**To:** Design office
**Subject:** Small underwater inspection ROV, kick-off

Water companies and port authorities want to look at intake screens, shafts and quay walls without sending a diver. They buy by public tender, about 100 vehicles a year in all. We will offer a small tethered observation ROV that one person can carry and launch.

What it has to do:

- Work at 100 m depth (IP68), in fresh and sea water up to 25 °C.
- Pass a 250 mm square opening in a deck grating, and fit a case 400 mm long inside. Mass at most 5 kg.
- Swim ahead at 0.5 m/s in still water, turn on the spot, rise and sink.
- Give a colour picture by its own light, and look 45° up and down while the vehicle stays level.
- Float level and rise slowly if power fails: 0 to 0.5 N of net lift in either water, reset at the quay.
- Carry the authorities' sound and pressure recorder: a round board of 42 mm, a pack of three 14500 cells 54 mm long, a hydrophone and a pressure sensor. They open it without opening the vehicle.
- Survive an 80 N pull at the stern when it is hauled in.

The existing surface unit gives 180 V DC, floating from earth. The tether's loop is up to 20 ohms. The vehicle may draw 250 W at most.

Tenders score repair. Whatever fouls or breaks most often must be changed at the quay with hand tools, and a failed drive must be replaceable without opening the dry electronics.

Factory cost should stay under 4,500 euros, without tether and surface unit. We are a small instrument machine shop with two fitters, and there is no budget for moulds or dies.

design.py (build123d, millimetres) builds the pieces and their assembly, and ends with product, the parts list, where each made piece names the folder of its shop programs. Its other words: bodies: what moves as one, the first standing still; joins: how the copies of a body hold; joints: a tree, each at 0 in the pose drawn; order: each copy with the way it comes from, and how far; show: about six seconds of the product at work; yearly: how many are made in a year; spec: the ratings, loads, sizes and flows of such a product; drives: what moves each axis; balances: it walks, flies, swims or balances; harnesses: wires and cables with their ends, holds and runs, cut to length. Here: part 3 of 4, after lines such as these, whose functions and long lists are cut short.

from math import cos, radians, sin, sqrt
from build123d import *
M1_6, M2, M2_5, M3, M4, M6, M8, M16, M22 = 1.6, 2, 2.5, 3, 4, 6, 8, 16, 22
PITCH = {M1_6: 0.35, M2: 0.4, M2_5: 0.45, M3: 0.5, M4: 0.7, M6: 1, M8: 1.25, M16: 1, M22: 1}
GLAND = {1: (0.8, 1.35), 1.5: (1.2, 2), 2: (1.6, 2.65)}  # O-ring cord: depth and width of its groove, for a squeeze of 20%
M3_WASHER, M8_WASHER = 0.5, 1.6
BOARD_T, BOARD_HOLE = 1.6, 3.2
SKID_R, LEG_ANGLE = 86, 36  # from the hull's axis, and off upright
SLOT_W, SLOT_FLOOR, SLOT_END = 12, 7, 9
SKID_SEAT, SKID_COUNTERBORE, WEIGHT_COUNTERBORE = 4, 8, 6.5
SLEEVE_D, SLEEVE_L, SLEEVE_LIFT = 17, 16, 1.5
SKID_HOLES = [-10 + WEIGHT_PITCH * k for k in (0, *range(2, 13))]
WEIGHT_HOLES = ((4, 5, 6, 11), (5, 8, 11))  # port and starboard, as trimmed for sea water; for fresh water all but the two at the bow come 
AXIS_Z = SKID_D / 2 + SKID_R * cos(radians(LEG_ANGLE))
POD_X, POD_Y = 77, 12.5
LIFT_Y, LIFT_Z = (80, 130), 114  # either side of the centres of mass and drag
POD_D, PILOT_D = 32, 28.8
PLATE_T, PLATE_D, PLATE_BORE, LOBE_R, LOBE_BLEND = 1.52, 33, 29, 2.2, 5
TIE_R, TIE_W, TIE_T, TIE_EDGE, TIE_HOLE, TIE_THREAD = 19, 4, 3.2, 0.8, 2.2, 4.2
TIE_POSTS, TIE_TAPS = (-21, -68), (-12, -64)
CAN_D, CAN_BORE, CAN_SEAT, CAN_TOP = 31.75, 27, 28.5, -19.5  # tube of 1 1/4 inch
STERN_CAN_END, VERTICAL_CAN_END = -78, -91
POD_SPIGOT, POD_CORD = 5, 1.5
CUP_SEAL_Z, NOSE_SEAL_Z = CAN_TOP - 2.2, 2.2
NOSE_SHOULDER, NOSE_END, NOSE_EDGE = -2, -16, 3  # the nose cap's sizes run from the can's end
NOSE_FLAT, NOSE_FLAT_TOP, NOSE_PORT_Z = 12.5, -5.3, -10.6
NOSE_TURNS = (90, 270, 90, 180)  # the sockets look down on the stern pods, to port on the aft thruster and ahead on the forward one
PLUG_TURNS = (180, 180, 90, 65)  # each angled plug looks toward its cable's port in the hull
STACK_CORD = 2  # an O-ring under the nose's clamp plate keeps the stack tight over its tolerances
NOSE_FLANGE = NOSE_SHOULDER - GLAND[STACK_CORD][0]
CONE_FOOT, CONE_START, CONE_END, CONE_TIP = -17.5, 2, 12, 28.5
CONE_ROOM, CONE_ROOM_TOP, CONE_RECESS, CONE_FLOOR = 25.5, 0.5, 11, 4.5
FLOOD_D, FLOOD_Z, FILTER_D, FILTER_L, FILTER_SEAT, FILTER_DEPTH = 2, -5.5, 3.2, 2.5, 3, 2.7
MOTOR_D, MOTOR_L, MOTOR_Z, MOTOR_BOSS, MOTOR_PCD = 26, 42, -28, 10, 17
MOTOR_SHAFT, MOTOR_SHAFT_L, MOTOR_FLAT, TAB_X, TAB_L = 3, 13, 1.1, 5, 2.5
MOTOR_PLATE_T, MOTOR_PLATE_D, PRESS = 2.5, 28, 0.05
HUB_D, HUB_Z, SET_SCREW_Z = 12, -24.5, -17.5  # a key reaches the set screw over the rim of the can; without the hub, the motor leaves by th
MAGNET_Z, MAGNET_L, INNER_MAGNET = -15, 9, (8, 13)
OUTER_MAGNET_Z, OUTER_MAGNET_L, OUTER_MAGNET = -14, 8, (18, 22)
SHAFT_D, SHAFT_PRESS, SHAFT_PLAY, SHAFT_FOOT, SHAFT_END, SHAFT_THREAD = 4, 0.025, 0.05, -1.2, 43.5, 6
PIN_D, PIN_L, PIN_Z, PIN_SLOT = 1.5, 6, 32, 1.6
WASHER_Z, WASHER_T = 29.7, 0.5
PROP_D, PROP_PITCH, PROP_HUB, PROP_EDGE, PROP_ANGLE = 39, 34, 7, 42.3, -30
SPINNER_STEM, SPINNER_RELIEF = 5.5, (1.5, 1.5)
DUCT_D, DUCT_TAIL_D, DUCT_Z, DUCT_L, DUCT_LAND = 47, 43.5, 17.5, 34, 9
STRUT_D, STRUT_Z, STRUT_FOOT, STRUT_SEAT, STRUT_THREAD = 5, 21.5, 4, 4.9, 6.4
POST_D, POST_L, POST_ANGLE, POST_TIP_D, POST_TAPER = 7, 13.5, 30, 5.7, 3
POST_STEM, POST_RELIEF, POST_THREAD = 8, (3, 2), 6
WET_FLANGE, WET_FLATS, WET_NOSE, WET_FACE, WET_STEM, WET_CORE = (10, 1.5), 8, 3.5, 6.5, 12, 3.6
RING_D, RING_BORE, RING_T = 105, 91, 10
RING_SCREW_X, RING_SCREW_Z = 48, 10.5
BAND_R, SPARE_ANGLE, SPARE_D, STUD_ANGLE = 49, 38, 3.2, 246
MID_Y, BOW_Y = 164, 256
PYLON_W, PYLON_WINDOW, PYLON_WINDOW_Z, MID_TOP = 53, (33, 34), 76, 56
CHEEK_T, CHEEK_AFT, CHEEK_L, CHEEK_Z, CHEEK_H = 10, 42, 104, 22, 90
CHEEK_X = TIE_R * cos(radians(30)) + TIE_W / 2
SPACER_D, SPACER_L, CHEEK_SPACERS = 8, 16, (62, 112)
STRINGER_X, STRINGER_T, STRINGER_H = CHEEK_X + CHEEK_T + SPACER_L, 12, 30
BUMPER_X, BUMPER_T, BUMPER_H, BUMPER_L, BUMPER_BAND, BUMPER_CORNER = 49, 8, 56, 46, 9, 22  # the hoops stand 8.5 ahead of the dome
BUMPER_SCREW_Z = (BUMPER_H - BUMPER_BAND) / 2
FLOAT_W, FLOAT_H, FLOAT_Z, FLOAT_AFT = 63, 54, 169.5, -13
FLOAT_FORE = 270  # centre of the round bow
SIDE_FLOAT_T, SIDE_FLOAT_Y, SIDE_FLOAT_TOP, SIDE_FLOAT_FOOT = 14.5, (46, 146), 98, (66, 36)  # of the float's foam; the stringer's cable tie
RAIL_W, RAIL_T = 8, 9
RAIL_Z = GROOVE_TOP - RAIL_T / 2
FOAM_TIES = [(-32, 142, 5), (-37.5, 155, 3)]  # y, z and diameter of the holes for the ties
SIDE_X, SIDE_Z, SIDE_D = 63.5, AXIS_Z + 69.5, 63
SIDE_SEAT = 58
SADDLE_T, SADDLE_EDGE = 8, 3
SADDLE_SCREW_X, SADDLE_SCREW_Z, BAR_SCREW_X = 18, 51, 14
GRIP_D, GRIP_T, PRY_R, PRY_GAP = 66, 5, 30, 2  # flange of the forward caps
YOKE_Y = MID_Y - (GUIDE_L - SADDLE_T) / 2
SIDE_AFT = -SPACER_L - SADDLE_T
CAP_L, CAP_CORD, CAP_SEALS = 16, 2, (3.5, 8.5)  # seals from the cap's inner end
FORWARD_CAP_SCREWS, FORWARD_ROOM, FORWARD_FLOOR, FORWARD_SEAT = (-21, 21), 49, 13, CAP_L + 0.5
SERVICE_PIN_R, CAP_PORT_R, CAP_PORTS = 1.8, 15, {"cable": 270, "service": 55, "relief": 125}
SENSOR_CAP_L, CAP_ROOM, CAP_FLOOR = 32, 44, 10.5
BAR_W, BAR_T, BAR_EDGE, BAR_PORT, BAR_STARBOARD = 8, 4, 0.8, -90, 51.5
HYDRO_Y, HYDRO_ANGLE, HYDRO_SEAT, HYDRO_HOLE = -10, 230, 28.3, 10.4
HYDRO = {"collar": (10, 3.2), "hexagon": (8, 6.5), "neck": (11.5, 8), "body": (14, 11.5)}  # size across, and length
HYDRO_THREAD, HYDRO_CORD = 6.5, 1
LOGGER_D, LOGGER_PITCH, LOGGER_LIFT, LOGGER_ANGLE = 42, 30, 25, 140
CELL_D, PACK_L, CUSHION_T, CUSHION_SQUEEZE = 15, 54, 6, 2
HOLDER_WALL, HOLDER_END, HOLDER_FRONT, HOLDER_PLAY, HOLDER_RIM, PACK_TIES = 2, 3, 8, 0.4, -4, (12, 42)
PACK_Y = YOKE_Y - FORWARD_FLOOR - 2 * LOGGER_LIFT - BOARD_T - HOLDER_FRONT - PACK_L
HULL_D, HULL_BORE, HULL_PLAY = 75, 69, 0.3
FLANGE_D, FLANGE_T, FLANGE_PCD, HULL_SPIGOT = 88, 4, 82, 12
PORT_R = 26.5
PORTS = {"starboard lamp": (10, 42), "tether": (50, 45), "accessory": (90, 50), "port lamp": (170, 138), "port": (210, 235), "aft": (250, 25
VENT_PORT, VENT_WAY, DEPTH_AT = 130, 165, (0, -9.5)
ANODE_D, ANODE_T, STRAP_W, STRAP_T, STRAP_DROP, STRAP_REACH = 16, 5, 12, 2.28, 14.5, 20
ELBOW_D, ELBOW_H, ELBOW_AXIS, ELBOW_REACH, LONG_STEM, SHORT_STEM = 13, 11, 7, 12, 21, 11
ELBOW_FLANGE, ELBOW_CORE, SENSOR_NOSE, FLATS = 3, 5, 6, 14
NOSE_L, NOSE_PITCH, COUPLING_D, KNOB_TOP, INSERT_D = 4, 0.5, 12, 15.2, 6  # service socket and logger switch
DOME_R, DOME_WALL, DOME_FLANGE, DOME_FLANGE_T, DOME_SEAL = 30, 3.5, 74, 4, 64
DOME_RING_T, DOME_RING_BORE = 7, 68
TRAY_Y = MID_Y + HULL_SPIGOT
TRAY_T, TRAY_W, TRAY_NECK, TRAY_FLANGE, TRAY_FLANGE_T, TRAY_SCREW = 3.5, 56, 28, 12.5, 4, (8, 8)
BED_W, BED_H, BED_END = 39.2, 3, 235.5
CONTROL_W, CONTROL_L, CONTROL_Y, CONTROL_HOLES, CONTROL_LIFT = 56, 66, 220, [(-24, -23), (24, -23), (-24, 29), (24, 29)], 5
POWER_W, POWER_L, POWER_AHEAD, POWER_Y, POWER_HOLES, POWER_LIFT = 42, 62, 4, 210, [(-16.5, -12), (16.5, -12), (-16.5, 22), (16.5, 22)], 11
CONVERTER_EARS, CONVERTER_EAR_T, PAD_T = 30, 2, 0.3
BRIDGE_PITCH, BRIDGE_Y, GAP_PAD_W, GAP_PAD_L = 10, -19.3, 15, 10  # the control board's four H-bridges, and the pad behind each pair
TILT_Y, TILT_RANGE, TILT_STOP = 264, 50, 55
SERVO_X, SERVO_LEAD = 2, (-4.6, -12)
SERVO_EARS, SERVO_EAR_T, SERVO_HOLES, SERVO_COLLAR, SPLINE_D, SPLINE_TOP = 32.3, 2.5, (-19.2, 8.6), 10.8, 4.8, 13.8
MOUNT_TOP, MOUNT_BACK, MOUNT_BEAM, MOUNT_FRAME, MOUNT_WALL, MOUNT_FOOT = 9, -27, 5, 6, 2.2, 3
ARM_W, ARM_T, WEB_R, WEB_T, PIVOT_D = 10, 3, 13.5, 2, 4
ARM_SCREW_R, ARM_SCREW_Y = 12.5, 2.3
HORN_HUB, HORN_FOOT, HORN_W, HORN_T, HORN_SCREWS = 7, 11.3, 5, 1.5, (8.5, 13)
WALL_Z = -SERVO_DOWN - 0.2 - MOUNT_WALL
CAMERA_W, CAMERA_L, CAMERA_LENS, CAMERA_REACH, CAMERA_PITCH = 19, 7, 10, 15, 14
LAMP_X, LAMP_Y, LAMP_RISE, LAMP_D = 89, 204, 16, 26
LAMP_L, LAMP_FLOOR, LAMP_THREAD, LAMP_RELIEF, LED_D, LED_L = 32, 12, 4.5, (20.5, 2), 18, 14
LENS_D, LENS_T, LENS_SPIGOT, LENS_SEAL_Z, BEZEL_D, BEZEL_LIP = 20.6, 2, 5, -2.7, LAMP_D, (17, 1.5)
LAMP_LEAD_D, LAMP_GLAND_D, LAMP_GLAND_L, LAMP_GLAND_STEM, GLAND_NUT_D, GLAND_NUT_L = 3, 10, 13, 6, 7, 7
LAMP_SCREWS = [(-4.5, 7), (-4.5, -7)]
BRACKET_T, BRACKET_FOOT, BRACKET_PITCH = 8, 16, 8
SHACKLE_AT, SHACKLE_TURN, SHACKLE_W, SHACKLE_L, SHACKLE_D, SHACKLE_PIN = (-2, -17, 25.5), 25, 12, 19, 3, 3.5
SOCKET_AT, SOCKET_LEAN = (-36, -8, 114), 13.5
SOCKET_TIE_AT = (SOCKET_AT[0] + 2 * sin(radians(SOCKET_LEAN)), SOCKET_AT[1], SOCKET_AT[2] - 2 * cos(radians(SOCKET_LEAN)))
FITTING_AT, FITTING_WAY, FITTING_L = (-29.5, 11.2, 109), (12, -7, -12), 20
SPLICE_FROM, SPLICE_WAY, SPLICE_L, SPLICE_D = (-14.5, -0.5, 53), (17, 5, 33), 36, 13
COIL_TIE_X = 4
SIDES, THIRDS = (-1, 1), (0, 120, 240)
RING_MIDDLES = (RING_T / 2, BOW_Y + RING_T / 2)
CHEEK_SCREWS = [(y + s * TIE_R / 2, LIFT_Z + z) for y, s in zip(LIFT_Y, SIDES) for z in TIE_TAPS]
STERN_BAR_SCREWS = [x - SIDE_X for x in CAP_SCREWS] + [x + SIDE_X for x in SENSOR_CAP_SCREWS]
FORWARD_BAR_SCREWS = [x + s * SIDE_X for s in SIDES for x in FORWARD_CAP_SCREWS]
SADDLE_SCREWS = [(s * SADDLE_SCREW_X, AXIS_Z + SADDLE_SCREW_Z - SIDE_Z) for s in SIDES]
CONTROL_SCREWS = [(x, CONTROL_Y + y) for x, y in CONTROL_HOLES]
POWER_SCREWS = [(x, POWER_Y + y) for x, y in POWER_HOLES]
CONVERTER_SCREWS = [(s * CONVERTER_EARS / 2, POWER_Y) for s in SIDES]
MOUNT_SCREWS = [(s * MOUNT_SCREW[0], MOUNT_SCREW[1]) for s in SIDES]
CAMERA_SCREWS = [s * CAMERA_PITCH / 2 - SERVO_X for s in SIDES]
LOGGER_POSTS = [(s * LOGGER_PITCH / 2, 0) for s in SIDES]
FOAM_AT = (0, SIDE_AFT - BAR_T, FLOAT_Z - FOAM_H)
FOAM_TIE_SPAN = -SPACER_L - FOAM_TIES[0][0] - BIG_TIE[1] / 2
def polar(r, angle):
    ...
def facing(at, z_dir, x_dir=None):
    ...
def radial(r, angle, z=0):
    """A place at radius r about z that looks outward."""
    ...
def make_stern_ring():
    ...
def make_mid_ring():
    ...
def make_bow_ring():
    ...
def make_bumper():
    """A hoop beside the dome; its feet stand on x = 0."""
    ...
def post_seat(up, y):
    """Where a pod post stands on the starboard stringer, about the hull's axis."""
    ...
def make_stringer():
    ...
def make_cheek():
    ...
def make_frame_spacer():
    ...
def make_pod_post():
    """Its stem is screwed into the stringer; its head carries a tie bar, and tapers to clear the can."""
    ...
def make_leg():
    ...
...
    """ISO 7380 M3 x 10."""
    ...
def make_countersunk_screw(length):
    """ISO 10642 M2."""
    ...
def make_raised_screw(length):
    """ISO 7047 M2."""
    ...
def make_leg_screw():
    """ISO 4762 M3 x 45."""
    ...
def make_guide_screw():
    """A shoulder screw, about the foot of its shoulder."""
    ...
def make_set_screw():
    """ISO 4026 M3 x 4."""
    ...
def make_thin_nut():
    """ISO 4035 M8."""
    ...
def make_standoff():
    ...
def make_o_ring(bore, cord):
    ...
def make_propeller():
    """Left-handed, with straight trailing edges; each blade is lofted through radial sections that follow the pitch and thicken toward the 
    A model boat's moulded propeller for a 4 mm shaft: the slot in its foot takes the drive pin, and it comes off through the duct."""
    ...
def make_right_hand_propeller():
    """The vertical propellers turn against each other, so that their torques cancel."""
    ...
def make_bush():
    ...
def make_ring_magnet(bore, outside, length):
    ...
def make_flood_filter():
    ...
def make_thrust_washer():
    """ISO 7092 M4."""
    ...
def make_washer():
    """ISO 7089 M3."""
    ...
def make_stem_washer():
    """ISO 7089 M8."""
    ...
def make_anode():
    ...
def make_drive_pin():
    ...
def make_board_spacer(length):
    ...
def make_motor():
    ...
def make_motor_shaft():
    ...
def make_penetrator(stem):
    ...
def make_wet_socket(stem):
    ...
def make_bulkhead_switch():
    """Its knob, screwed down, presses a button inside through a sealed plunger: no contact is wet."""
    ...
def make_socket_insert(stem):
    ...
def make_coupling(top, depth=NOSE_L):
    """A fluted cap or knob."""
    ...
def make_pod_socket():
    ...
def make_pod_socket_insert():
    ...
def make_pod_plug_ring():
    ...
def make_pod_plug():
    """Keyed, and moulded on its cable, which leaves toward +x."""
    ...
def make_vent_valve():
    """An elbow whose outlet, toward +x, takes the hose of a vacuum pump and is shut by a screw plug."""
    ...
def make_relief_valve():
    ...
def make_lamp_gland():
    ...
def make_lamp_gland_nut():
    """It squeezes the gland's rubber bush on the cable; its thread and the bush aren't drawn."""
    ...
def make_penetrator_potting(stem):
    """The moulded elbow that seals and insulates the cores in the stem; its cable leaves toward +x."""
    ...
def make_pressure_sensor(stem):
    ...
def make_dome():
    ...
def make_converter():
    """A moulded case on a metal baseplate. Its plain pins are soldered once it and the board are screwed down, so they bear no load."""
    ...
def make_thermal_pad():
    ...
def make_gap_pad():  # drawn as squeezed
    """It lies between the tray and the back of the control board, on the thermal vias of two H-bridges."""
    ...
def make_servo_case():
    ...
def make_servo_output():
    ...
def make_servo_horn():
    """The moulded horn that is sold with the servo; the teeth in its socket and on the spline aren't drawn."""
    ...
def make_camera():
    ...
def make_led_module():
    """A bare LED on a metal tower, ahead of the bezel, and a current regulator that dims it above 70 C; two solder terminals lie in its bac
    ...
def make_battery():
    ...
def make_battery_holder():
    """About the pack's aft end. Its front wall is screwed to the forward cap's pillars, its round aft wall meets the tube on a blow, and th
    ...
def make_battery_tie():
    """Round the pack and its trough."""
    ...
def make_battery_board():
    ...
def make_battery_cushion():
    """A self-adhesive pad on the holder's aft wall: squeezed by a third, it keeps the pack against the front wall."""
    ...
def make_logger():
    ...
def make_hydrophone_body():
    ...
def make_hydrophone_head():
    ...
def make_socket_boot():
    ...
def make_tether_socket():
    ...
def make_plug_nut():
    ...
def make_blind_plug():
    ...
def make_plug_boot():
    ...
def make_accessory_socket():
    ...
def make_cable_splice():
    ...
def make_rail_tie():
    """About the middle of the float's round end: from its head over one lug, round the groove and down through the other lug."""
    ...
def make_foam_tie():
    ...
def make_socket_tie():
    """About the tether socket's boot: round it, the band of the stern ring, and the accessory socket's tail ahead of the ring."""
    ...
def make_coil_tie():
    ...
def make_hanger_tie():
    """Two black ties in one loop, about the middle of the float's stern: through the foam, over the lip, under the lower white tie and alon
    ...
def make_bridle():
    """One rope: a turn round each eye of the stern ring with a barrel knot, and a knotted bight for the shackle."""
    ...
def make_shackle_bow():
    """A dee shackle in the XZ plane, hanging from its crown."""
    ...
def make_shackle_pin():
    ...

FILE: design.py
# ---------------------------------------------------------------- where each copy stands
AFT, FORE, STARBOARD, PORT, ABOVE, BELOW = (0, -1, 0), (0, 1, 0), (1, 0, 0), (-1, 0, 0), (0, 0, 1), (0, 0, -1)
OVER = Rot(180, 0, 0)


def aft(x, y, z):
    return facing((x, y, z), AFT, STARBOARD)


def fore(x, y, z):
    return facing((x, y, z), FORE, PORT)


def abeam(side, x, y, z):
    return facing((side * x, y, z), (side, 0, 0), FORE)


def on(frames, *places):
    return [frame * place for frame in frames for place in places]


def bolt_circle(z, but=None):
    return [Pos(*polar(FLANGE_PCD / 2, a), z) for a in range(30, 360, 60) if a != but]


POD_NAMES = ("port", "starboard", "aft", "forward")
PODS = [facing((s * POD_X, POD_Y, AXIS_Z), AFT, (s, 0, 0)) for s in SIDES] + [facing((0, y, LIFT_Z), ABOVE, (0, -s, 0)) for y, s in zip(LIFT_Y, SIDES)]
CONES = [pod * Rot(0, 0, a) for pod, a in zip(PODS, (35, 60, 60, 60))]
ROTORS = on(PODS, Rot(0, 0, PROP_ANGLE))
CAN_ENDS = [pod * Pos(0, 0, STERN_CAN_END if k < 2 else VERTICAL_CAN_END) for k, pod in enumerate(PODS)]
NOSES = [end * Rot(0, 0, a) for end, a in zip(CAN_ENDS, NOSE_TURNS)]
MOTORS = [pod * Location((0, 0, MOTOR_Z), a) for pod, a in zip(PODS, NOSE_TURNS)]
POD_SOCKETS = [nose * radial(NOSE_FLAT, 0, NOSE_PORT_Z) * Rot(0, 0, a) for nose, a in zip(NOSES, PLUG_TURNS)]
CLAMP_PLATES = [place for pod, end in zip(PODS, CAN_ENDS) for place in (pod * Pos(0, 0, -PLATE_T), end * Pos(0, 0, NOSE_FLANGE) * OVER)]
BEAMS = [Pos(0, 0, AXIS_Z) * Rot(0, a, 0) for a in (180, 0)]
SKIDS = [Pos(0, 0, AXIS_Z) * Rot(0, -s * LEG_ANGLE, 0) * Pos(0, 0, -SKID_R) for s in SIDES]
LEGS = on(SKIDS, *[Pos(0, y, SLOT_FLOOR) for y in RING_MIDDLES])
LEG_SEATS = on(LEGS, Pos(0, 0, -SLOT_FLOOR - SKID_SEAT) * OVER)
WEIGHTS = [skid * Pos(0, SKID_HOLES[k], SLOT_FLOOR) for skid, holes in zip(SKIDS, WEIGHT_HOLES) for k in holes]

POSTS = on(BEAMS, *[post_seat(up, POD_Y - z) for up in SIDES for z in TIE_POSTS])
REAR_CAP, BOW_CAP = aft(0, MID_Y, AXIS_Z), fore(0, BOW_Y + RING_T, AXIS_Z)
HULL_ELBOWS = {name: REAR_CAP * Pos(*polar(PORT_R, place), FLANGE_T) * Rot(0, 0, way) for name, (place, way) in PORTS.items()}
STERN_CAPS = [aft(s * SIDE_X, SIDE_AFT, SIDE_Z) for s in SIDES]
VENT = REAR_CAP * Pos(*polar(PORT_R, VENT_PORT), FLANGE_T) * Rot(0, 0, VENT_WAY)
FORWARD_CAPS = [fore(s * SIDE_X, YOKE_Y, SIDE_Z) for s in SIDES]
SIDE_ELBOWS = [cap * Pos(*polar(CAP_PORT_R, CAP_PORTS["cable"])) * Rot(0, 0, 270 + s * 15) for cap, s in zip(FORWARD_CAPS, SIDES)]
(SWITCH, SERVICE_PORT), RELIEF_VALVES = (on(FORWARD_CAPS, Pos(*polar(CAP_PORT_R, CAP_PORTS[name]))) for name in ("service", "relief"))
CAP_STEMS = on(FORWARD_CAPS, *[Pos(*polar(CAP_PORT_R, angle)) for angle in CAP_PORTS.values()])
STEM_WASHERS = on(CAP_STEMS, Pos(0, 0, -FORWARD_FLOOR) * Rot(0, 0, 30) * OVER)
ELBOWS = [*HULL_ELBOWS.values(), *SIDE_ELBOWS]
SENSORS = [REAR_CAP * Pos(*DEPTH_AT, FLANGE_T), STERN_CAPS[1]]
ANODE_STRAP = Pos(0, MID_Y - FLANGE_T - STRAP_T, AXIS_Z - FLANGE_PCD / 2 - STRAP_DROP)
ANODE = ANODE_STRAP * Pos(0, STRAP_REACH) * OVER
LOGGER_BASE = FORWARD_CAPS[1] * Pos(0, 0, -FORWARD_FLOOR)
STANDOFFS = [LOGGER_BASE * Pos(x, y) * OVER for x, y in LOGGER_POSTS]
LOGGER = LOGGER_BASE * Pos(0, 0, -LOGGER_LIFT) * Rot(0, 0, LOGGER_ANGLE + 180) * OVER
HYDROPHONE = STERN_CAPS[1] * radial(HYDRO_SEAT, HYDRO_ANGLE, SIDE_AFT - HYDRO_Y)
PACK = fore(-SIDE_X, PACK_Y, SIDE_Z)
BATTERY_BOARD = FORWARD_CAPS[0] * Pos(0, 0, -FORWARD_FLOOR - LOGGER_LIFT) * OVER
TRAY = Pos(0, 0, AXIS_Z)
BED = TRAY * Pos(0, 0, BED_H)
SERVO = facing((SERVO_X, TILT_Y, AXIS_Z), STARBOARD, FORE)
LAMPS = [facing((s * LAMP_X, LAMP_Y, AXIS_Z + LAMP_RISE), FORE, (s, 0, 0)) for s in SIDES]
BRACKET_SEATS = [abeam(s, STRINGER_X, LAMP_Y - BRACKET_T / 2, AXIS_Z + t * BRACKET_PITCH / 2) * OVER for s in SIDES for t in SIDES]
SADDLE_POSTS = [fore(x, -SPACER_L, SIDE_Z + z) for x, z in SADDLE_SCREWS]
SOCKET = facing(SOCKET_AT, (sin(radians(SOCKET_LEAN)), 0, -cos(radians(SOCKET_LEAN))), FORE)
FITTING, SPLICE = facing(FITTING_AT, FITTING_WAY), facing(SPLICE_FROM, SPLICE_WAY)
SHACKLE = Location(SHACKLE_AT, SHACKLE_TURN)

PLACES = {
    "Stern ring": [aft(0, RING_T, AXIS_Z)],
    "Mid ring": [aft(0, MID_Y + RING_T, AXIS_Z)],
    "Bow ring": [aft(0, BOW_Y + RING_T, AXIS_Z)],
    "Stringer": BEAMS,
    "Ring screw": [end(s * RING_SCREW_X, y, AXIS_Z + t * RING_SCREW_Z) for end, y in ((aft, 0), (fore, BOW_Y + RING_T)) for s in SIDES for t in SIDES]
    + [abeam(s, STRINGER_X + STRINGER_T, MID_Y + RING_T / 2, AXIS_Z) for s in SIDES],
    "Ring stud": [aft(0, 0, AXIS_Z) * Pos(*polar(BAND_R, STUD_ANGLE))],
    "Bumper": [abeam(s, BUMPER_X, BOW_Y + RING_T, AXIS_Z) for s in SIDES],
    "Bumper screw": [aft(s * BUMPER_X, BOW_Y, AXIS_Z + t * BUMPER_SCREW_Z) for s in SIDES for t in SIDES],
    "Cheek": [facing((s * (CHEEK_X + CHEEK_T / 2) - CHEEK_T / 2, 0, 0), STARBOARD, FORE) for s in SIDES],
    "Cheek screw": [abeam(s, CHEEK_X + CHEEK_T, y, z) for s in SIDES for y, z in CHEEK_SCREWS],
    "Frame spacer": [abeam(s, STRINGER_X, y, AXIS_Z) * OVER for s in SIDES for y in CHEEK_SPACERS] + SADDLE_POSTS,
    "Spacer screw": [abeam(s, STRINGER_X + STRINGER_T, y, AXIS_Z) for s in SIDES for y in CHEEK_SPACERS],
    "Yoke screw": on(SADDLE_POSTS, Pos(0, 0, -SADDLE_T) * OVER),
    "Guide screw": [aft(x, MID_Y, SIDE_Z + z) for x, z in SADDLE_SCREWS],
    "Pod post": POSTS,
    "Post screw": on(POSTS, Pos(0, 0, POST_L + TIE_T)),
    "Skid": SKIDS,
    "Steel leg": LEGS[:1],
    "Leg sleeve": [LEGS[0] * Pos(0, 0, SLEEVE_LIFT)],
    "Leg": LEGS[1:],
    "Leg washer": LEG_SEATS,
    "Leg screw": on(LEG_SEATS, Pos(0, 0, M3_WASHER)),
    "Trim weight": WEIGHTS,
    "Weight screw": on(WEIGHTS, Pos(0, 0, -SLOT_FLOOR - SKID_SEAT) * OVER),
    "Float": [Pos(0, 0, FLOAT_Z)],
    "Side float": [facing((s * (CHEEK_X + CHEEK_T + SIDE_FLOAT_T / 2) - SIDE_FLOAT_T / 2, 0, 0), STARBOARD, FORE) for s in SIDES],
    "Float rail": [Pos(0, 0, RAIL_Z) * Rot(0, a, 0) for a in (180, 0)],
    "Rail screw": [abeam(s, PYLON_W / 2 + RAIL_W, y, RAIL_Z) for s in SIDES for y in RING_MIDDLES],
    "Rail tie": [Pos(0, y, RAIL_Z) * Rot(0, 0, end) * Rot(0, over, 0) for y, end in ((FLOAT_AFT, 0), (FLOAT_FORE, 180)) for over in (0, 180)],
    "Foam block": [Location(FOAM_AT)],
    "Foam tie": [Pos(0, -SPACER_L - FOAM_TIE_SPAN / 2, FOAM_TIES[0][1])],
    "Hanger tie": [Pos(0, FLOAT_AFT, 0)],
    "Stern motor can": PODS[:2],
    "Vertical motor can": PODS[2:],
    "Motor": MOTORS,
    "Motor shaft": on(ROTORS, Pos(0, 0, MOTOR_Z)),
    "Motor plate": MOTORS,
    "Motor screw": on(MOTORS, *[Pos(s * MOTOR_PCD / 2, 0, MOTOR_PLATE_T) for s in SIDES]),
    "Magnet hub": ROTORS,
    "Hub set screw": on(ROTORS, radial(MOTOR_FLAT + 4, 90, SET_SCREW_Z)),
    "Inner magnet": on(ROTORS, Pos(0, 0, MAGNET_Z)),
    "Stern separating cup": PODS[:2],
    "Vertical separating cup": PODS[2:],
    "Outer magnet": on(ROTORS, Pos(0, 0, OUTER_MAGNET_Z)),
    "Magnet potting": ROTORS,
    "Rotor bell": ROTORS,
    "Propeller shaft": ROTORS,
    "Stern tail cone": CONES[:2],
    "Vertical tail cone": CONES[2:],
    "Flood filter": on(CONES, *[radial(POD_D / 2 - FILTER_DEPTH, a, FLOOD_Z) for a in THIRDS]),
    "Shaft bush": on(PODS, Pos(0, 0, CONE_FLOOR) * OVER, Pos(0, 0, CONE_TIP)),
    "Thrust washer": on(ROTORS, Pos(0, 0, WASHER_Z)),
    "Propeller": ROTORS[:3],
    "Right-hand propeller": ROTORS[3:],
    "Drive pin": on(ROTORS, radial(-PROP_HUB / 2, 90, PIN_Z)),
    "Spinner": on(ROTORS, Pos(0, 0, SHAFT_END)),
    "Stern nose cap": NOSES[:2],
    "Vertical nose cap": NOSES[2:],
    "Can seal": [place for pod, end in zip(PODS, CAN_ENDS) for place in (pod * Pos(0, 0, CUP_SEAL_Z) * OVER, end * Pos(0, 0, NOSE_SEAL_Z))],
    "Pod socket seal": on(POD_SOCKETS, Pos(0, 0, GLAND[HYDRO_CORD][0] / 2)),
    "Pod socket": POD_SOCKETS,
    "Pod socket insert": POD_SOCKETS,
    "Pod plug": POD_SOCKETS,
    "Pod plug ring": POD_SOCKETS,
    "Stack cushion": on(CAN_ENDS, Pos(0, 0, (NOSE_FLANGE + NOSE_SHOULDER) / 2) * OVER),
    "Stern clamp plate": CLAMP_PLATES[:4],
    "Vertical clamp plate": CLAMP_PLATES[4:],
    "Stern tie bar": on(PODS[:2], *[Location((*polar(TIE_R, a), 0), a) for a in THIRDS]),
    "Vertical tie bar": on(PODS[2:], *[Pos(*polar(TIE_R, a)) for a in THIRDS]),
    "Tie bar screw": on(CLAMP_PLATES, *[Pos(*polar(TIE_R, a), PLATE_T) for a in THIRDS]),
    "Duct": CONES,
    "Duct strut": on(CONES, *[radial(STRUT_FOOT, a, STRUT_Z) for a in THIRDS]),
    "Duct screw": on(CONES, *[radial(DUCT_D / 2, a, STRUT_Z) for a in THIRDS]),
    "Hull tube": [fore(0, MID_Y, AXIS_Z)],
    "Rear cap": [REAR_CAP],
    "Bow cap": [BOW_CAP],
    "Hull seal": on([REAR_CAP, BOW_CAP], *[Pos(0, 0, z - HULL_SPIGOT) * OVER for z in CAP_SEALS[::-1]]),
    "Rear cap screw": on([REAR_CAP], *bolt_circle(FLANGE_T, but=270)),
    "Dome window": [BOW_CAP * Pos(0, 0, FLANGE_T)],
    "Dome seal": [BOW_CAP * Pos(0, 0, FLANGE_T + GLAND[POD_CORD][0] / 2)],
    "Dome ring": [BOW_CAP * Pos(0, 0, FLANGE_T)],
    "Dome screw": on([BOW_CAP], *bolt_circle(FLANGE_T + DOME_RING_T)),
    "Penetrator": ELBOWS,
    "Penetrator potting": ELBOWS,
    "Depth sensor": SENSORS[:1],
    "Pressure sensor": SENSORS[1:],
    "Vent valve": [VENT],
    "Anode strap": [ANODE_STRAP],
    "Strap screw": [ANODE_STRAP * aft(0, 0, STRAP_DROP)],
    "Anode": [ANODE],
    "Anode screw": [ANODE * Pos(0, 0, ANODE_T)],
    "Relief valve": RELIEF_VALVES,
    "Logger switch": [SWITCH],
    "Logger switch knob": [SWITCH],
    "Service socket": [SERVICE_PORT],
    "Service socket insert": [SERVICE_PORT],
    "Data socket cap": [SERVICE_PORT],
    "Stem seal": on([*CAP_STEMS, *HULL_ELBOWS.values(), VENT, *SENSORS[::-1]], Pos(0, 0, GLAND[POD_CORD][0] / 2)),
    "Stem washer": STEM_WASHERS,
    "Stem nut": on(STEM_WASHERS, Pos(0, 0, M8_WASHER))
    + [REAR_CAP * Rot(0, 0, place) * Pos(PORT_R, 0, -HULL_SPIGOT) * OVER for place in (*[p for p, _ in PORTS.values()], VENT_PORT)] + [STERN_CAPS[1] * Pos(0, 0, -CAP_FLOOR) * OVER],
    "Tray": [TRAY],
    "Tray screw": [fore(s * TRAY_SCREW[0], TRAY_Y + TRAY_FLANGE_T, AXIS_Z + TRAY_SCREW[1]) for s in SIDES],
    "Converter thermal pad": [BED * Pos(0, POWER_Y, 0)],
    "Converter": [BED * Pos(0, POWER_Y, PAD_T)],
    "Converter screw": [BED * Pos(x, y, PAD_T + CONVERTER_EAR_T) for x, y in CONVERTER_SCREWS],
    "Power board": [BED * Pos(0, POWER_Y, POWER_LIFT) * Rot(0, 0, 180)],
    "Power board spacer": [BED * Pos(x, y, 0) for x, y in POWER_SCREWS],
    "Power board screw": [BED * Pos(x, y, POWER_LIFT + BOARD_T) for x, y in POWER_SCREWS],
    "Control board": [TRAY * Pos(0, CONTROL_Y, -TRAY_T - CONTROL_LIFT) * OVER],
    "Control board spacer": [TRAY * Pos(x, y, -TRAY_T) * OVER for x, y in CONTROL_SCREWS],
    "Bridge gap pad": [TRAY * Pos(s * BRIDGE_PITCH, CONTROL_Y + BRIDGE_Y, -TRAY_T) * OVER for s in SIDES],
    "Control board screw": [TRAY * Pos(x, y, -TRAY_T - CONTROL_LIFT - BOARD_T) * OVER for x, y in CONTROL_SCREWS],
    "Servo mount": [SERVO],
    "Mount screw": [TRAY * Pos(x, y, MOUNT_FOOT) for x, y in MOUNT_SCREWS],
    "Tilt servo": [SERVO],
    "Tilt servo output": [SERVO],
    "Servo screw": [SERVO * Pos(x, 0, SERVO_EAR_T) for x in SERVO_HOLES],
    "Servo horn": [SERVO],
    "Horn screw": [SERVO * Pos(r, 0, SPLINE_TOP + HORN_T) for r in HORN_SCREWS],
    "Camera cradle": [SERVO],
    "Cradle arm": [SERVO],
    "Cradle screw": on([SERVO], *[facing((WEB_R, 0, z), PORT) for z in CAMERA_SCREWS], Pos(0, 0, SPLINE_TOP + HORN_T)),
    "Arm screw": on([SERVO], *[Pos(ARM_SCREW_R, s * ARM_SCREW_Y, WALL_Z - 0.4 - ARM_T) * OVER for s in SIDES]),
    "Camera": [fore(0, TILT_Y + WEB_R + WEB_T, AXIS_Z)],
    "Lamp bracket": [facing((s * LAMP_X, LAMP_Y - BRACKET_T / 2, AXIS_Z + LAMP_RISE), (0, -s, 0), (s, 0, 0)) for s in SIDES],
    "Bracket washer": BRACKET_SEATS,
    "Bracket screw": on(BRACKET_SEATS, Pos(0, 0, M3_WASHER)),
    "Lamp body": LAMPS,
    "LED module": on(LAMPS, Pos(0, 0, LAMP_FLOOR)),
    "Lamp lens": on(LAMPS, Pos(0, 0, LAMP_L)),
    "Lens seal": on(LAMPS, Pos(0, 0, LAMP_L + LENS_SEAL_Z) * OVER),
    "Lamp bezel": on(LAMPS, Pos(0, 0, LAMP_L)),
    "Lamp gland": on(LAMPS, OVER),
    "Lamp gland nut": on(LAMPS, OVER),
    "Gland seal": on(LAMPS, OVER * Pos(0, 0, GLAND[HYDRO_CORD][0] / 2)),
    "Lamp screw": on(LAMPS, *[Pos(x, y, -BRACKET_T) * OVER for x, y in LAMP_SCREWS]),
    "Saddle": [aft(0, -SPACER_L, SIDE_Z)],
    "Forward saddle": [aft(0, YOKE_Y, SIDE_Z)],
    "Saddle screw": [fore(s * BAR_SCREW_X, y, SIDE_Z) for y in (-SPACER_L, YOKE_Y + BAR_T) for s in SIDES],
    "Stern bar": [aft(0, SIDE_AFT, SIDE_Z)],
    "Forward bar": [fore(0, YOKE_Y, SIDE_Z)],
    "Bar screw": [aft(x, SIDE_AFT - BAR_T, SIDE_Z) for x in STERN_BAR_SCREWS] + [fore(x, YOKE_Y + BAR_T, SIDE_Z) for x in FORWARD_BAR_SCREWS],
    "Port tube": [fore(-SIDE_X, SIDE_AFT, SIDE_Z)],
    "Starboard tube": [fore(SIDE_X, SIDE_AFT, SIDE_Z)],
    "Port cap": STERN_CAPS[:1],
    "Sensor cap": STERN_CAPS[1:],
    "Forward cap": FORWARD_CAPS,
    "Cap seal": [cap * Pos(0, 0, z - length) * OVER for cap, length in zip([*STERN_CAPS, *FORWARD_CAPS], (CAP_L, SENSOR_CAP_L, *[GRIP_T + CAP_L] * 2)) for z in CAP_SEALS[::-1]],
    "Sensor guard": STERN_CAPS[1:],
    "Hydrophone seal": [HYDROPHONE * Pos(0, 0, GLAND[HYDRO_CORD][0] / 2)],
    "Hydrophone": [HYDROPHONE],
    "Hydrophone head": [HYDROPHONE * Pos(0, 0, sum(length for _, length in HYDRO.values()))],
    "Logger standoff": STANDOFFS,
    "Logger": [LOGGER],
    "Logger screw": on(STANDOFFS, Pos(0, 0, LOGGER_LIFT + BOARD_T)),
    "Logger battery": [PACK],
    "Battery pillar": [BATTERY_BOARD * Pos(x, y, z) for z in (-LOGGER_LIFT, BOARD_T) for x, y in LOGGER_POSTS],
    "Battery board": [BATTERY_BOARD],
    "Battery holder": [PACK],
    "Holder screw": [PACK * Pos(x, y, PACK_L + HOLDER_FRONT - HOLDER_END) * OVER for x, y in LOGGER_POSTS],
    "Battery cushion": [PACK * Pos(0, 0, CUSHION_SQUEEZE - CUSHION_T)],
    "Battery tie": [PACK * Pos(0, 0, z) for z in PACK_TIES],
    "Tether socket boot": [SOCKET],
    "Tether socket": [SOCKET],
    "Blind plug nut": [SOCKET],
    "Blind plug": [SOCKET],
    "Blind plug boot": [SOCKET],
    "Socket tie": [Location(SOCKET_TIE_AT)],
    "Accessory socket": [FITTING],
    "Cable splice": [SPLICE],
    "Coil tie": [facing((COIL_TIE_X, 2.7, AXIS_Z - RING_D / 2 + 6.8), STARBOARD, FORE)],
    "Bridle": [Location()],
    "Shackle bow": [SHACKLE],
    "Shackle pin": [SHACKLE * facing((0, 0, -SHACKLE_L), STARBOARD, (0, 1, 2))],
}


def placed(name, piece):
    return [place * piece for place in PLACES[name]]


if __name__ == "__main__":
    assembly = Compound(children=[
        *placed("Stern ring", make_stern_ring()),  # Stern ring
        *placed("Mid ring", make_mid_ring()),  # Mid ring
        *placed("Bow ring", make_bow_ring()),  # Bow ring
        *placed("Stringer", make_stringer()),  # Stringer
        *placed("Ring screw", make_pan_screw(M3, 18)),  # Ring screw
        *placed("Ring stud", make_pan_screw(M2, 6)),  # Ring stud
        *placed("Bumper", make_bumper()),  # Bumper
        *placed("Bumper screw", make_pan_screw(M3, 18)),  # Bumper screw
        *placed("Cheek", make_cheek()),  # Cheek
        *placed("Cheek screw", make_pan_screw(M2, 14)),  # Cheek screw
        *placed("Frame spacer", make_frame_spacer()),  # Frame spacer
        *placed("Spacer screw", make_pan_screw(M3, 35)),  # Spacer screw
        *placed("Yoke screw", make_pan_screw(M3, 30)),  # Yoke screw
        *placed("Guide screw", make_guide_screw()),  # Guide screw
        *placed("Pod post", make_pod_post()),  # Pod post
        *placed("Post screw", make_pan_screw(M2, 8)),  # Post screw
        *placed("Skid", make_skid()),  # Skid
        *placed("Steel leg", make_steel_leg()),  # Steel leg
        *placed("Leg sleeve", make_leg_sleeve()),  # Leg sleeve
        *placed("Leg", make_leg()),  # Leg
        *placed("Leg washer", make_washer()),  # Leg washer
        *placed("Leg screw", make_leg_screw()),  # Leg screw
        *placed("Trim weight", make_trim_weight()),  # Trim weight
        *placed("Weight screw", make_pan_screw(M3, 16)),  # Weight screw
        *placed("Float", make_float()),  # Float
        *placed("Side float", make_side_float()),  # Side float
        *placed("Float rail", make_float_rail()),  # Float rail
        *placed("Rail screw", make_pan_screw(M3, 16)),  # Rail screw
        *placed("Rail tie", make_rail_tie()),  # Rail tie
        *placed("Foam block", make_foam_block()),  # Foam block
        *placed("Foam tie", make_foam_tie()),  # Foam tie
        *placed("Hanger tie", make_hanger_tie()),  # Hanger tie
        *placed("Stern motor can", make_stern_motor_can()),  # Stern motor can
        *placed("Vertical motor can", make_vertical_motor_can()),  # Vertical motor can
        *placed("Motor", make_motor()),  # Motor
        *placed("Motor shaft", make_motor_shaft()),  # Motor shaft
        *placed("Motor plate", make_motor_plate()),  # Motor plate
        *placed("Motor screw", make_countersunk_screw(6)),  # Motor screw
        *placed("Magnet hub", make_magnet_hub()),  # Magnet hub
        *placed("Hub set screw", make_set_screw()),  # Hub set screw
        *placed("Inner magnet", make_ring_magnet(*INNER_MAGNET, MAGNET_L)),  # Inner magnet
        *placed("Stern separating cup", make_separating_cup()),  # Stern separating cup
        *placed("Vertical separating cup", make_separating_cup()),  # Vertical separating cup
        *placed("Outer magnet", make_ring_magnet(*OUTER_MAGNET, OUTER_MAGNET_L)),  # Outer magnet
        *placed("Magnet potting", make_magnet_potting()),  # Magnet potting
        *placed("Rotor bell", make_rotor_bell()),  # Rotor bell
        *placed("Propeller shaft", make_propeller_shaft()),  # Propeller shaft
        *placed("Stern tail cone", make_tail_cone()),  # Stern tail cone
        *placed("Vertical tail cone", make_tail_cone()),  # Vertical tail cone
        *placed("Flood filter", make_flood_filter()),  # Flood filter
        *placed("Shaft bush", make_bush()),  # Shaft bush
        *placed("Thrust washer", make_thrust_washer()),  # Thrust washer
        *placed("Propeller", make_propeller()),  # Propeller
        *placed("Right-hand propeller", make_right_hand_propeller()),  # Right-hand propeller
        *placed("Drive pin", make_drive_pin()),  # Drive pin
        *placed("Spinner", make_spinner()),  # Spinner
        *placed("Stern nose cap", make_nose_cap()),  # Stern nose cap
        *placed("Vertical nose cap", make_nose_cap()),  # Vertical nose cap
        *placed("Can seal", make_o_ring(CAN_SEAT - 2 * POD_CORD, POD_CORD)),  # Can seal
        *placed("Pod socket seal", make_o_ring(M6, HYDRO_CORD)),  # Pod socket seal
        *placed("Pod socket", make_pod_socket()),  # Pod socket
        *placed("Pod socket insert", make_pod_socket_insert()),  # Pod socket insert
        *placed("Pod plug", make_pod_plug()),  # Pod plug
        *placed("Pod plug ring", make_pod_plug_ring()),  # Pod plug ring
        *placed("Stack cushion", make_o_ring(PLATE_BORE, STACK_CORD)),  # Stack cushion
        *placed("Stern clamp plate", make_clamp_plate()),  # Stern clamp plate
        *placed("Vertical clamp plate", make_clamp_plate()),  # Vertical clamp plate
        *placed("Stern tie bar", make_stern_tie_bar()),  # Stern tie bar
        *placed("Vertical tie bar", make_vertical_tie_bar()),  # Vertical tie bar
        *placed("Tie bar screw", make_pan_screw(M1_6, 5)),  # Tie bar screw
        *placed("Duct", make_duct()),  # Duct
        *placed("Duct strut", make_duct_strut()),  # Duct strut
        *placed("Duct screw", make_raised_screw(8)),  # Duct screw
        *placed("Hull tube", make_hull_tube()),  # Hull tube
        *placed("Rear cap", make_rear_cap()),  # Rear cap
        *placed("Bow cap", make_bow_cap()),  # Bow cap
        *placed("Hull seal", make_o_ring(HULL_BORE - 2 * CAP_CORD, CAP_CORD)),  # Hull seal
        *placed("Rear cap screw", make_pan_screw(M3, 12)),  # Rear cap screw
        *placed("Dome window", make_dome()),  # Dome window
        *placed("Dome seal", make_o_ring(DOME_SEAL, POD_CORD)),  # Dome seal
        *placed("Dome ring", make_dome_ring()),  # Dome ring
        *placed("Dome screw", make_pan_screw(M3, 18)),  # Dome screw
        *placed("Penetrator", make_penetrator(LONG_STEM)),  # Penetrator
        *placed("Penetrator potting", make_penetrator_potting(LONG_STEM)),  # Penetrator potting
        *placed("Depth sensor", make_pressure_sensor(SHORT_STEM)),  # Depth sensor
        *placed("Pressure sensor", make_pressure_sensor(LONG_STEM)),  # Pressure sensor
        *placed("Vent valve", make_vent_valve()),  # Vent valve
        *placed("Anode strap", make_anode_strap()),  # Anode strap
        *placed("Strap screw", make_pan_screw(M3, 16)),  # Strap screw
        *placed("Anode", make_anode()),  # Anode
        *placed("Anode screw", make_pan_screw(M3, 10)),  # Anode screw
        *placed("Relief valve", make_relief_valve()),  # Relief valve
        *placed("Service socket", make_wet_socket(LONG_STEM)),  # Service socket
        *placed("Service socket insert", make_socket_insert(LONG_STEM)),  # Service socket insert
        *placed("Logger switch", make_bulkhead_switch()),  # Logger switch
        *placed("Logger switch knob", make_coupling(KNOB_TOP, depth=NOSE_L + 1)),  # Logger switch knob
        *placed("Data socket cap", make_coupling(ELBOW_H)),  # Data socket cap
        *placed("Stem seal", make_o_ring(M8, POD_CORD)),  # Stem seal
        *placed("Stem washer", make_stem_washer()),  # Stem washer
        *placed("Stem nut", make_thin_nut()),  # Stem nut
        *placed("Tray", make_tray()),  # Tray
        *placed("Tray screw", make_pan_screw(M3, 10)),  # Tray screw
        *placed("Converter thermal pad", make_thermal_pad()),  # Converter thermal pad
        *placed("Converter", make_converter()),  # Converter

        *placed("Converter screw", make_pan_screw(M3, 8)),  # Converter screw
        *placed("Power board", make_power_board()),  # Power board
        *placed("Power board spacer", make_board_spacer(POWER_LIFT)),  # Power board spacer
        *placed("Power board screw", make_pan_screw(M3, 18)),  # Power board screw
        *placed("Control board", make_control_board()),  # Control board
        *placed("Control board spacer", make_board_spacer(CONTROL_LIFT)),  # Control board spacer
        *placed("Bridge gap pad", make_gap_pad()),  # Bridge gap pad
        *placed("Control board screw", make_pan_screw(M3, 10)),  # Control board screw
        *placed("Servo mount", make_servo_mount()),  # Servo mount
        *placed("Mount screw", make_pan_screw(M3, 6)),  # Mount screw
        *placed("Tilt servo", make_servo_case()),  # Tilt servo
        *placed("Tilt servo output", make_servo_output()),  # Tilt servo output
        *placed("Servo screw", make_pan_screw(M2, 8)),  # Servo screw
        *placed("Servo horn", make_servo_horn()),  # Servo horn
        *placed("Horn screw", make_pan_screw(M2, 8)),  # Horn screw
        *placed("Camera cradle", make_camera_cradle()),  # Camera cradle
        *placed("Cradle arm", make_cradle_arm()),  # Cradle arm
        *placed("Cradle screw", make_pan_screw(M2, 6)),  # Cradle screw
        *placed("Arm screw", make_pan_screw(M2, 8)),  # Arm screw
        *placed("Camera", make_camera()),  # Camera
        *placed("Lamp bracket", make_lamp_bracket()),  # Lamp bracket
        *placed("Bracket washer", make_washer()),  # Bracket washer
        *placed("Bracket screw", make_pan_screw(M3, 20)),  # Bracket screw
        *placed("Lamp body", make_lamp_body()),  # Lamp body
        *placed("LED module", make_led_module()),  # LED module
        *placed("Lamp lens", make_lamp_lens()),  # Lamp lens
        *placed("Lens seal", make_o_ring(LED_D - 2 * POD_CORD, POD_CORD)),  # Lens seal
        *placed("Lamp bezel", make_lamp_bezel()),  # Lamp bezel
        *placed("Lamp gland", make_lamp_gland()),  # Lamp gland
        *placed("Lamp gland nut", make_lamp_gland_nut()),  # Lamp gland nut
        *placed("Gland seal", make_o_ring(M6, HYDRO_CORD)),  # Gland seal
        *placed("Lamp screw", make_pan_screw(M2_5, 12)),  # Lamp screw
        *placed("Saddle", make_saddle()),  # Saddle
        *placed("Forward saddle", make_forward_saddle()),  # Forward saddle
        *placed("Saddle screw", make_pan_screw(M3, 12)),  # Saddle screw
        *placed("Stern bar", make_stern_bar()),  # Stern bar
        *placed("Forward bar", make_forward_bar()),  # Forward bar
        *placed("Bar screw", make_button_screw()),  # Bar screw
        *placed("Port tube", make_port_tube()),  # Port tube
        *placed("Starboard tube", make_starboard_tube()),  # Starboard tube
        *placed("Port cap", make_port_cap()),  # Port cap
        *placed("Sensor cap", make_sensor_cap()),  # Sensor cap
        *placed("Forward cap", make_forward_cap()),  # Forward cap
        *placed("Cap seal", make_o_ring(SIDE_SEAT - 2 * CAP_CORD, CAP_CORD)),  # Cap seal
        *placed("Sensor guard", make_sensor_guard()),  # Sensor guard
        *placed("Hydrophone seal", make_o_ring(M6, HYDRO_CORD)),  # Hydrophone seal
        *placed("Hydrophone", make_hydrophone_body()),  # Hydrophone
        *placed("Hydrophone head", make_hydrophone_head()),  # Hydrophone head
        *placed("Logger standoff", make_standoff()),  # Logger standoff
        *placed("Logger", make_logger()),  # Logger
        *placed("Logger screw", make_pan_screw(M3, 8)),  # Logger screw
        *placed("Logger battery", make_battery()),  # Logger battery
        *placed("Battery cushion", make_battery_cushion()),  # Battery cushion
        *placed("Battery pillar", make_standoff()),  # Battery pillar
        *placed("Battery board", make_battery_board()),  # Battery board
        *placed("Battery holder", make_battery_holder()),  # Battery holder
        *placed("Holder screw", make_pan_screw(M3, 8)),  # Holder screw
        *placed("Battery tie", make_battery_tie()),  # Battery tie
        *placed("Tether socket boot", make_socket_boot()),  # Tether socket boot
        *placed("Tether socket", make_tether_socket()),  # Tether socket
        *placed("Blind plug nut", make_plug_nut()),  # Blind plug nut
        *placed("Blind plug", make_blind_plug()),  # Blind plug
        *placed("Blind plug boot", make_plug_boot()),  # Blind plug boot
        *placed("Socket tie", make_socket_tie()),  # Socket tie
        *placed("Accessory socket", make_accessory_socket()),  # Accessory socket
        *placed("Cable splice", make_cable_splice()),  # Cable splice
        *placed("Coil tie", make_coil_tie()),  # Coil tie
        *placed("Bridle", make_bridle()),  # Bridle
        *placed("Shackle bow", make_shackle_bow()),  # Shackle bow
        *placed("Shackle pin", make_shackle_pin()),  # Shackle pin
    ])


# ---------------------------------------------------------------- pieces
def made(folder, material, finish, **more):
    return {"folder": folder, "material": material, "finish": finish, **more}


def bought(name, material, finish, grams, **more):
    return {"bought": name, "material": material, "finish": finish, "grams": grams, **more}


def stainless(standard):
    return {"bought": standard, "material": STAINLESS, "finish": "stainless steel"}


def o_ring(size):
    return {"bought": f"ORING {size}", "material": "rubber NBR", "finish": "black rubber"}


def cable_tie(size, colour, grams):
    return bought(f"cable tie {size}, nylon", "pa66", f"{colour} plastic", grams, flexible=True)


def thread(male, d, start, end, x=0):
    return {"male": male, "d": d, "pitch": PITCH[d], "from": [x, 0, start], "to": [x, 0, end]}


ALUMINIUM, STAINLESS, ACETAL = "aluminium 6061-T6", "stainless steel 316", "acetal (POM)"
BLACK, PALE, ANODISED = "#1c1c1e plastic", "#d9d5c5 plastic", "#202124 anodised"
MOTOR = "brushed DC motor 26 x 42, 24 V 22 W, 0.032 N m, 6500 rpm, ball bearings, with suppression capacitors"
SERVO_NAME = "hobby servo micro 13 g with rear lead, metal gears, potentiometer, 0.18 N m"
HYDROPHONE_NAME = "hydrophone 19.5 mm, piezo, potted, on an M6 stem, with leads"
TETHER_SOCKET = "underwater inline coaxial socket 11 mm, 300 V 3 A, with blind plug"
PENETRATOR = "potted elbow cable penetrator M8 x 21, hexagon 14, 300 V 5 A, with leads"
PROPELLER = "moulded two-blade model boat propeller 39 x 34, bore 4, with drive slot"
LAMP_GLAND = "compression cable gland M6 for 3 mm cable, 20 bar"
POD_SOCKET = "underwater bulkhead socket M6 x 12, 2 pins, keyed, 60 V 3 A, 20 bar, with leads"
POD_PLUG = "underwater angled plug with coupling ring, 2 pins, keyed, 60 V 3 A, 20 bar, moulded on its cable"
SERVICE_SOCKET = "underwater bulkhead socket M8 x 21, 8 pins, keyed, 30 V 1.5 A, 20 bar, with solder cups"
SWITCH_NAME = "underwater bulkhead switch M8 x 21 with screw knob, on-off, 30 V 3 A, 20 bar, with leads"
PILLAR = bought("aluminium pillar M3 x 25, male and female", "aluminium", "aluminium", 1.8, threads=[thread(True, M3, 0, -6), thread(False, M3, LOGGER_LIFT, LOGGER_LIFT - 7)])
NOSE_THREAD, COUPLING_THREAD = ({**thread(male, M8, ELBOW_FLANGE, ELBOW_FLANGE + NOSE_L), "pitch": NOSE_PITCH} for male in (True, False))
WET_THREAD, WET_RING_THREAD = ({**thread(male, M6, WET_NOSE, WET_FACE), "pitch": NOSE_PITCH} for male in (True, False))
SHACKLE_NAME, SHACKLE_THREAD = "screw-pin dee shackle 3 mm", {"d": SHACKLE_PIN, "pitch": 0.6}
FORMING_SCREW = bought("thread-forming pan head screw for plastics 2 x 8", STAINLESS, "stainless steel", 0.25, threads=[{**thread(True, M2, 0, -8), "pitch": -0.9}])

PIECES = {
    "Stern ring": made("stern_ring", ACETAL, BLACK),
    "Mid ring": made("mid_ring", ACETAL, BLACK),
    "Bow ring": made("bow_ring", ACETAL, BLACK),
    "Bumper": made("bumper", "HDPE", BLACK),
    "Stringer": made("stringer", "PP", BLACK),
    "Cheek": made("cheek", "HDPE", "#e0ac18 plastic"),
    "Frame spacer": made("frame_spacer", ACETAL, BLACK),
    "Pod post": made("pod_post", ALUMINIUM, ANODISED, threads=[thread(True, M4, -POST_RELIEF[1], -POST_STEM), thread(False, M2, POST_L, POST_L - POST_THREAD)]),
    "Skid": made("skid", "HDPE", "#2a2b2c plastic"),
    "Steel leg": made("steel_leg", STAINLESS, "stainless steel"),
    "Leg sleeve": made("leg_sleeve", "PVC", "#6d7076 plastic"),
    "Leg": made("leg", ACETAL, BLACK),
    "Trim weight": made("trim_weight", STAINLESS, "stainless steel"),
    # Floats and foam block: closed-cell PVC buoyancy foam of 200 kg/m3, sold for lasting service at 190 m; 100 m is a fifth of its 5 MPa; named as plain foam
    "Float": made("float", "foam", "#f6b40e paint"),
    "Side float": made("side_float", "foam", "#1c1c1e paint"),
    "Float rail": made("float_rail", "PP", BLACK),
    "Foam block": made("foam_block", "foam", "#ffb382 foam"),
    "Stern motor can": made("motor_can", ALUMINIUM, "aluminium"),
    "Vertical motor can": made("vertical_motor_can", ALUMINIUM, "aluminium"),
    "Motor plate": made("motor_plate", ALUMINIUM, "aluminium"),
    "Magnet hub": made("magnet_hub", ALUMINIUM, "aluminium"),
    "Stern separating cup": made("separating_cup", ACETAL, PALE),
    "Vertical separating cup": made("separating_cup", ACETAL, BLACK),
    "Rotor bell": made("rotor_bell", "titanium grade 2", "titanium"),
    "Propeller shaft": made("propeller_shaft", STAINLESS, "stainless steel", threads=[thread(False, M2, SHAFT_END, SHAFT_END - SHAFT_THREAD)]),
    "Stern tail cone": made("tail_cone", ACETAL, PALE),
    "Vertical tail cone": made("tail_cone", ACETAL, BLACK),
    "Stern nose cap": made("nose_cap", ACETAL, PALE),
    "Vertical nose cap": made("nose_cap", ACETAL, BLACK),
    "Spinner": made("spinner", STAINLESS, "blackened steel", threads=[thread(True, M2, -SPINNER_RELIEF[1], -SPINNER_STEM)]),
    "Stern clamp plate": made("clamp_plate", "aluminium 5052-H32", "#77736a anodised"),
    "Vertical clamp plate": made("clamp_plate", "aluminium 5052-H32", ANODISED),
    "Stern tie bar": made("tie_bar", ALUMINIUM, ANODISED),
    "Vertical tie bar": made("vertical_tie_bar", ALUMINIUM, ANODISED),
    "Duct": made("duct", "PP", BLACK),
    "Duct strut": made("duct_strut", ACETAL, BLACK),
    "Hull tube": made("hull_tube", ALUMINIUM, ANODISED),
    "Rear cap": made("rear_cap", ALUMINIUM, ANODISED),
    "Anode strap": made("anode_strap", STAINLESS, "stainless steel"),
    "Bow cap": made("bow_cap", ALUMINIUM, ANODISED),
    "Dome ring": made("dome_ring", ALUMINIUM, ANODISED),
    "Tray": made("tray", ALUMINIUM, "aluminium"),
    "Power board": made("power_board", "FR4", "green"),
    "Control board": made("control_board", "FR4", "green"),
    "Servo mount": made("servo_mount", "PA12", BLACK),
    "Camera cradle": made("camera_cradle", "PA12", BLACK),
    "Cradle arm": made("cradle_arm", "PA12", BLACK),
    "Lamp bracket": made("lamp_bracket", ACETAL, BLACK),
    "Lamp body": made("lamp_body", ALUMINIUM, "#d6d2c6 anodised", threads=[thread(True, M22, LAMP_L - LAMP_THREAD, LAMP_L)]),
    "Lamp lens": made("lamp_lens", "acrylic", "clear"),
    "Lamp bezel": made("lamp_bezel", ACETAL, BLACK, threads=[thread(False, M22, -LAMP_THREAD, 0)]),
    "Saddle": made("saddle", "PP", BLACK),
    "Forward saddle": made("forward_saddle", "PP", BLACK),
    "Stern bar": made("stern_bar", ALUMINIUM, ANODISED),
    "Forward bar": made("forward_bar", ALUMINIUM, ANODISED),
    "Port tube": made("port_tube", "PVC", "#55595f plastic"),
    "Starboard tube": made("starboard_tube", "PVC", "#55595f plastic"),
    "Port cap": made("port_cap", ACETAL, BLACK),
    "Forward cap": made("forward_cap", ACETAL, BLACK),
    "Sensor cap": made("sensor_cap", ALUMINIUM, "aluminium"),
    "Sensor guard": made("sensor_guard", STAINLESS, "stainless steel"),
    "Battery board": made("battery_board", "FR4", "green"),
    "Battery holder": made("battery_holder", "PA12", BLACK),
    "Battery cushion": made("battery_cushion", "foam", "dark grey foam"),
    "Motor": bought(MOTOR, "steel", "zinc steel", 112, threads=[thread(False, M2, 0, -4.5, s * MOTOR_PCD / 2) for s in SIDES]),
    "Motor shaft": bought(MOTOR, "steel", "steel", 2),
    "Inner magnet": bought("ring magnet 13 x 8 x 9, six poles, neodymium", "neodymium", "nickel", 5.4),
    "Outer magnet": bought("ring magnet 22 x 18 x 8, six poles, neodymium, epoxy coated", "neodymium", "black paint", 7.5),
    "Magnet potting": bought("marine potting epoxy, 0.4 ml", "epoxy", BLACK, 0.45),
    "Flood filter": bought("porous filter plug 3.2 x 2.5, sintered polyethylene, 50 micron pores", "HDPE", "dark grey plastic", 0.01),
    "Shaft bush": bought("flanged plain bush 4 x 5.5 x 4, flange 7, carbon-filled PTFE", "PTFE", "dark grey plastic", 0.11),
    "Drive pin": bought("slotted spring pin ISO 8752 1.5 x 6", STAINLESS, "stainless steel", 0.06),
    "Propeller": bought(f"{PROPELLER}, left-hand", "pa6, glass-filled", "black gloss plastic", 1.2),
    "Right-hand propeller": bought(f"{PROPELLER}, right-hand", "pa6, glass-filled", "black gloss plastic", 1.2),
    "Penetrator": bought(PENETRATOR, STAINLESS, "stainless steel", 8.1, threads=[thread(True, M8, -10, -LONG_STEM)]),
    "Penetrator potting": bought(PENETRATOR, "polyurethane", BLACK, 2.5),
    "Pod socket": bought(POD_SOCKET, STAINLESS, "stainless steel", 3.5, threads=[thread(True, M6, 0, -WET_STEM), WET_THREAD]),
    "Pod socket insert": bought(POD_SOCKET, "polyurethane", BLACK, 0.35),
    "Pod plug": bought(POD_PLUG, "polyurethane", BLACK, 0.6),
    "Pod plug ring": bought(POD_PLUG, ACETAL, BLACK, 0.2, threads=[WET_RING_THREAD]),
    "Service socket": bought(SERVICE_SOCKET, STAINLESS, "stainless steel", 9, threads=[thread(True, M8, -10, -LONG_STEM), NOSE_THREAD]),
    "Service socket insert": bought(SERVICE_SOCKET, "polyurethane", BLACK, 1.2),
    "Logger switch": bought(SWITCH_NAME, STAINLESS, "stainless steel", 11, threads=[thread(True, M8, -10, -LONG_STEM), NOSE_THREAD]),
    "Logger switch knob": bought(SWITCH_NAME, ACETAL, "#c0281e plastic", 1.6, threads=[COUPLING_THREAD]),
    "Data socket cap": bought("pressure cap for an 8-pin underwater socket, 20 bar", ACETAL, BLACK, 1, threads=[COUPLING_THREAD]),
    "Relief valve": bought("subsea pressure relief valve M8 x 21, opens at 0.2 bar or by hand, with vacuum test port", STAINLESS, "stainless steel", 14, threads=[thread(True, M8, -10, -LONG_STEM)]),
    "Vent valve": bought("subsea elbow vent and vacuum test port M8 x 21, with screw plug", STAINLESS, "stainless steel", 16, threads=[thread(True, M8, -10, -LONG_STEM)]),
    "Lamp gland": bought(LAMP_GLAND, STAINLESS, "stainless steel", 3.2, threads=[thread(True, M6, 0, -LAMP_GLAND_STEM)]),
    "Lamp gland nut": bought(LAMP_GLAND, "pa66", BLACK, 0.25),
    "Anode": bought("zinc button anode 16 x 5", "zinc", "zinc", 6.8),
    "Depth sensor": bought("pressure sensor 16 bar, 5 V, 0.5 to 4.5 V out, M8 stem, with leads", STAINLESS, "stainless steel", 11, threads=[thread(True, M8, 0, -SHORT_STEM)]),
    "Pressure sensor": bought("pressure sensor 16 bar, 5 V, 0.5 to 4.5 V out, M8 stem, M16 x 1 nose, with leads", STAINLESS, "stainless steel", 14,
                              threads=[thread(True, M8, -8, -LONG_STEM), thread(True, M16, 0, SENSOR_NOSE)]),
    "Dome window": bought("optical dome port 67 x 3.5 with grooved flange", "acrylic", "clear", 30),
    "Converter": bought("isolated DC-DC converter module 48 x 23 on a flanged baseplate, 120 to 420 V in, 24 V 250 W out", "aluminium", "dark grey plastic", 30),
    "Converter thermal pad": bought("thermal pad 0.3 thick for the converter's baseplate, 3 W/mK", "silicone", "grey rubber", 0.9),
    "Bridge gap pad": bought("soft thermal gap pad 15 x 10 x 5.5, 3 W/mK, insulating, adhesive on one side", "silicone", "grey rubber", 2.4),
    "Tilt servo": bought(SERVO_NAME, "pa6, glass-filled", BLACK, 12.7),
    "Tilt servo output": bought(SERVO_NAME, "brass", "brass", 0.7, threads=[thread(False, M2, SPLINE_TOP, SPLINE_TOP - 5)]),
    "Servo horn": bought("single-arm horn for a micro servo, 21-tooth spline 4.8", "pa66", "white plastic", 0.2),
    "Camera": bought("colour video camera module 19 x 19, 5 V 0.6 W", "ABS", BLACK, 6, threads=[thread(False, M2, 0, 5, s * CAMERA_PITCH / 2) for s in SIDES]),
    "LED module": bought("white LED lamp module 18 mm, tower type, 130 degree flood, 24 V 5 W, with thermal foldback at 70 C", "aluminium", "chrome", 9),
    "Hydrophone": bought(HYDROPHONE_NAME, STAINLESS, "stainless steel", 20, threads=[thread(True, M6, 0, -HYDRO_THREAD)]),
    "Hydrophone head": bought(HYDROPHONE_NAME, "polyurethane", BLACK, 9),
    "Logger": bought("data logger module 42 mm with memory card, 12 V 0.5 W", "FR4", "green plastic", 9),
    "Logger battery": bought("lithium-ion pack 3 x 14500, 11.1 V 0.8 Ah, with protection board, thermistor and leads", "PVC", "blue plastic", 66),
    "Logger standoff": PILLAR,
    "Battery pillar": PILLAR,
    "Power board spacer": bought("round spacer M3 x 11, bore 3.2, outside 6, nylon", "pa66", "white plastic", 0.25),
    "Control board spacer": bought("round spacer M3 x 5, bore 3.2, outside 6, nylon", "pa66", "white plastic", 0.12),
    "Tether socket boot": bought(TETHER_SOCKET, "polyurethane", BLACK, 0.7),
    "Tether socket": bought(TETHER_SOCKET, STAINLESS, "nickel", 9),
    "Blind plug nut": bought(TETHER_SOCKET, ACETAL, "#303236 plastic", 1.4),
    "Blind plug": bought(TETHER_SOCKET, STAINLESS, "nickel", 3),
    "Blind plug boot": bought(TETHER_SOCKET, "polyurethane", BLACK, 1),
    "Accessory socket": bought("underwater inline socket 12 mm, 4 pins, 60 V 2 A, with screw cap", ACETAL, BLACK, 3),
    "Cable splice": bought("moulded inline cable splice 13 x 36", "polyurethane", BLACK, 5),
    "Rail tie": cable_tie("3.6 x 140", "#efe9dc", 0.6),
    "Battery tie": cable_tie("3.6 x 140", "#efe9dc", 0.6),
    "Foam tie": cable_tie("3.6 x 200", "#efe9dc", 0.9),
    "Hanger tie": cable_tie("2.5 x 200", "black", 0.6),  # two ties of half that length, head to tail
    "Socket tie": cable_tie("2.5 x 100", "#efe9dc", 0.3),
    "Coil tie": cable_tie("2.5 x 100", "#efe9dc", 0.3),
    "Bridle": bought("braided polyester rope 4 mm, 700 long", "polyester rope", "#f5b81c rope", 7, flexible=True),  # limp rope, drawn as it hangs
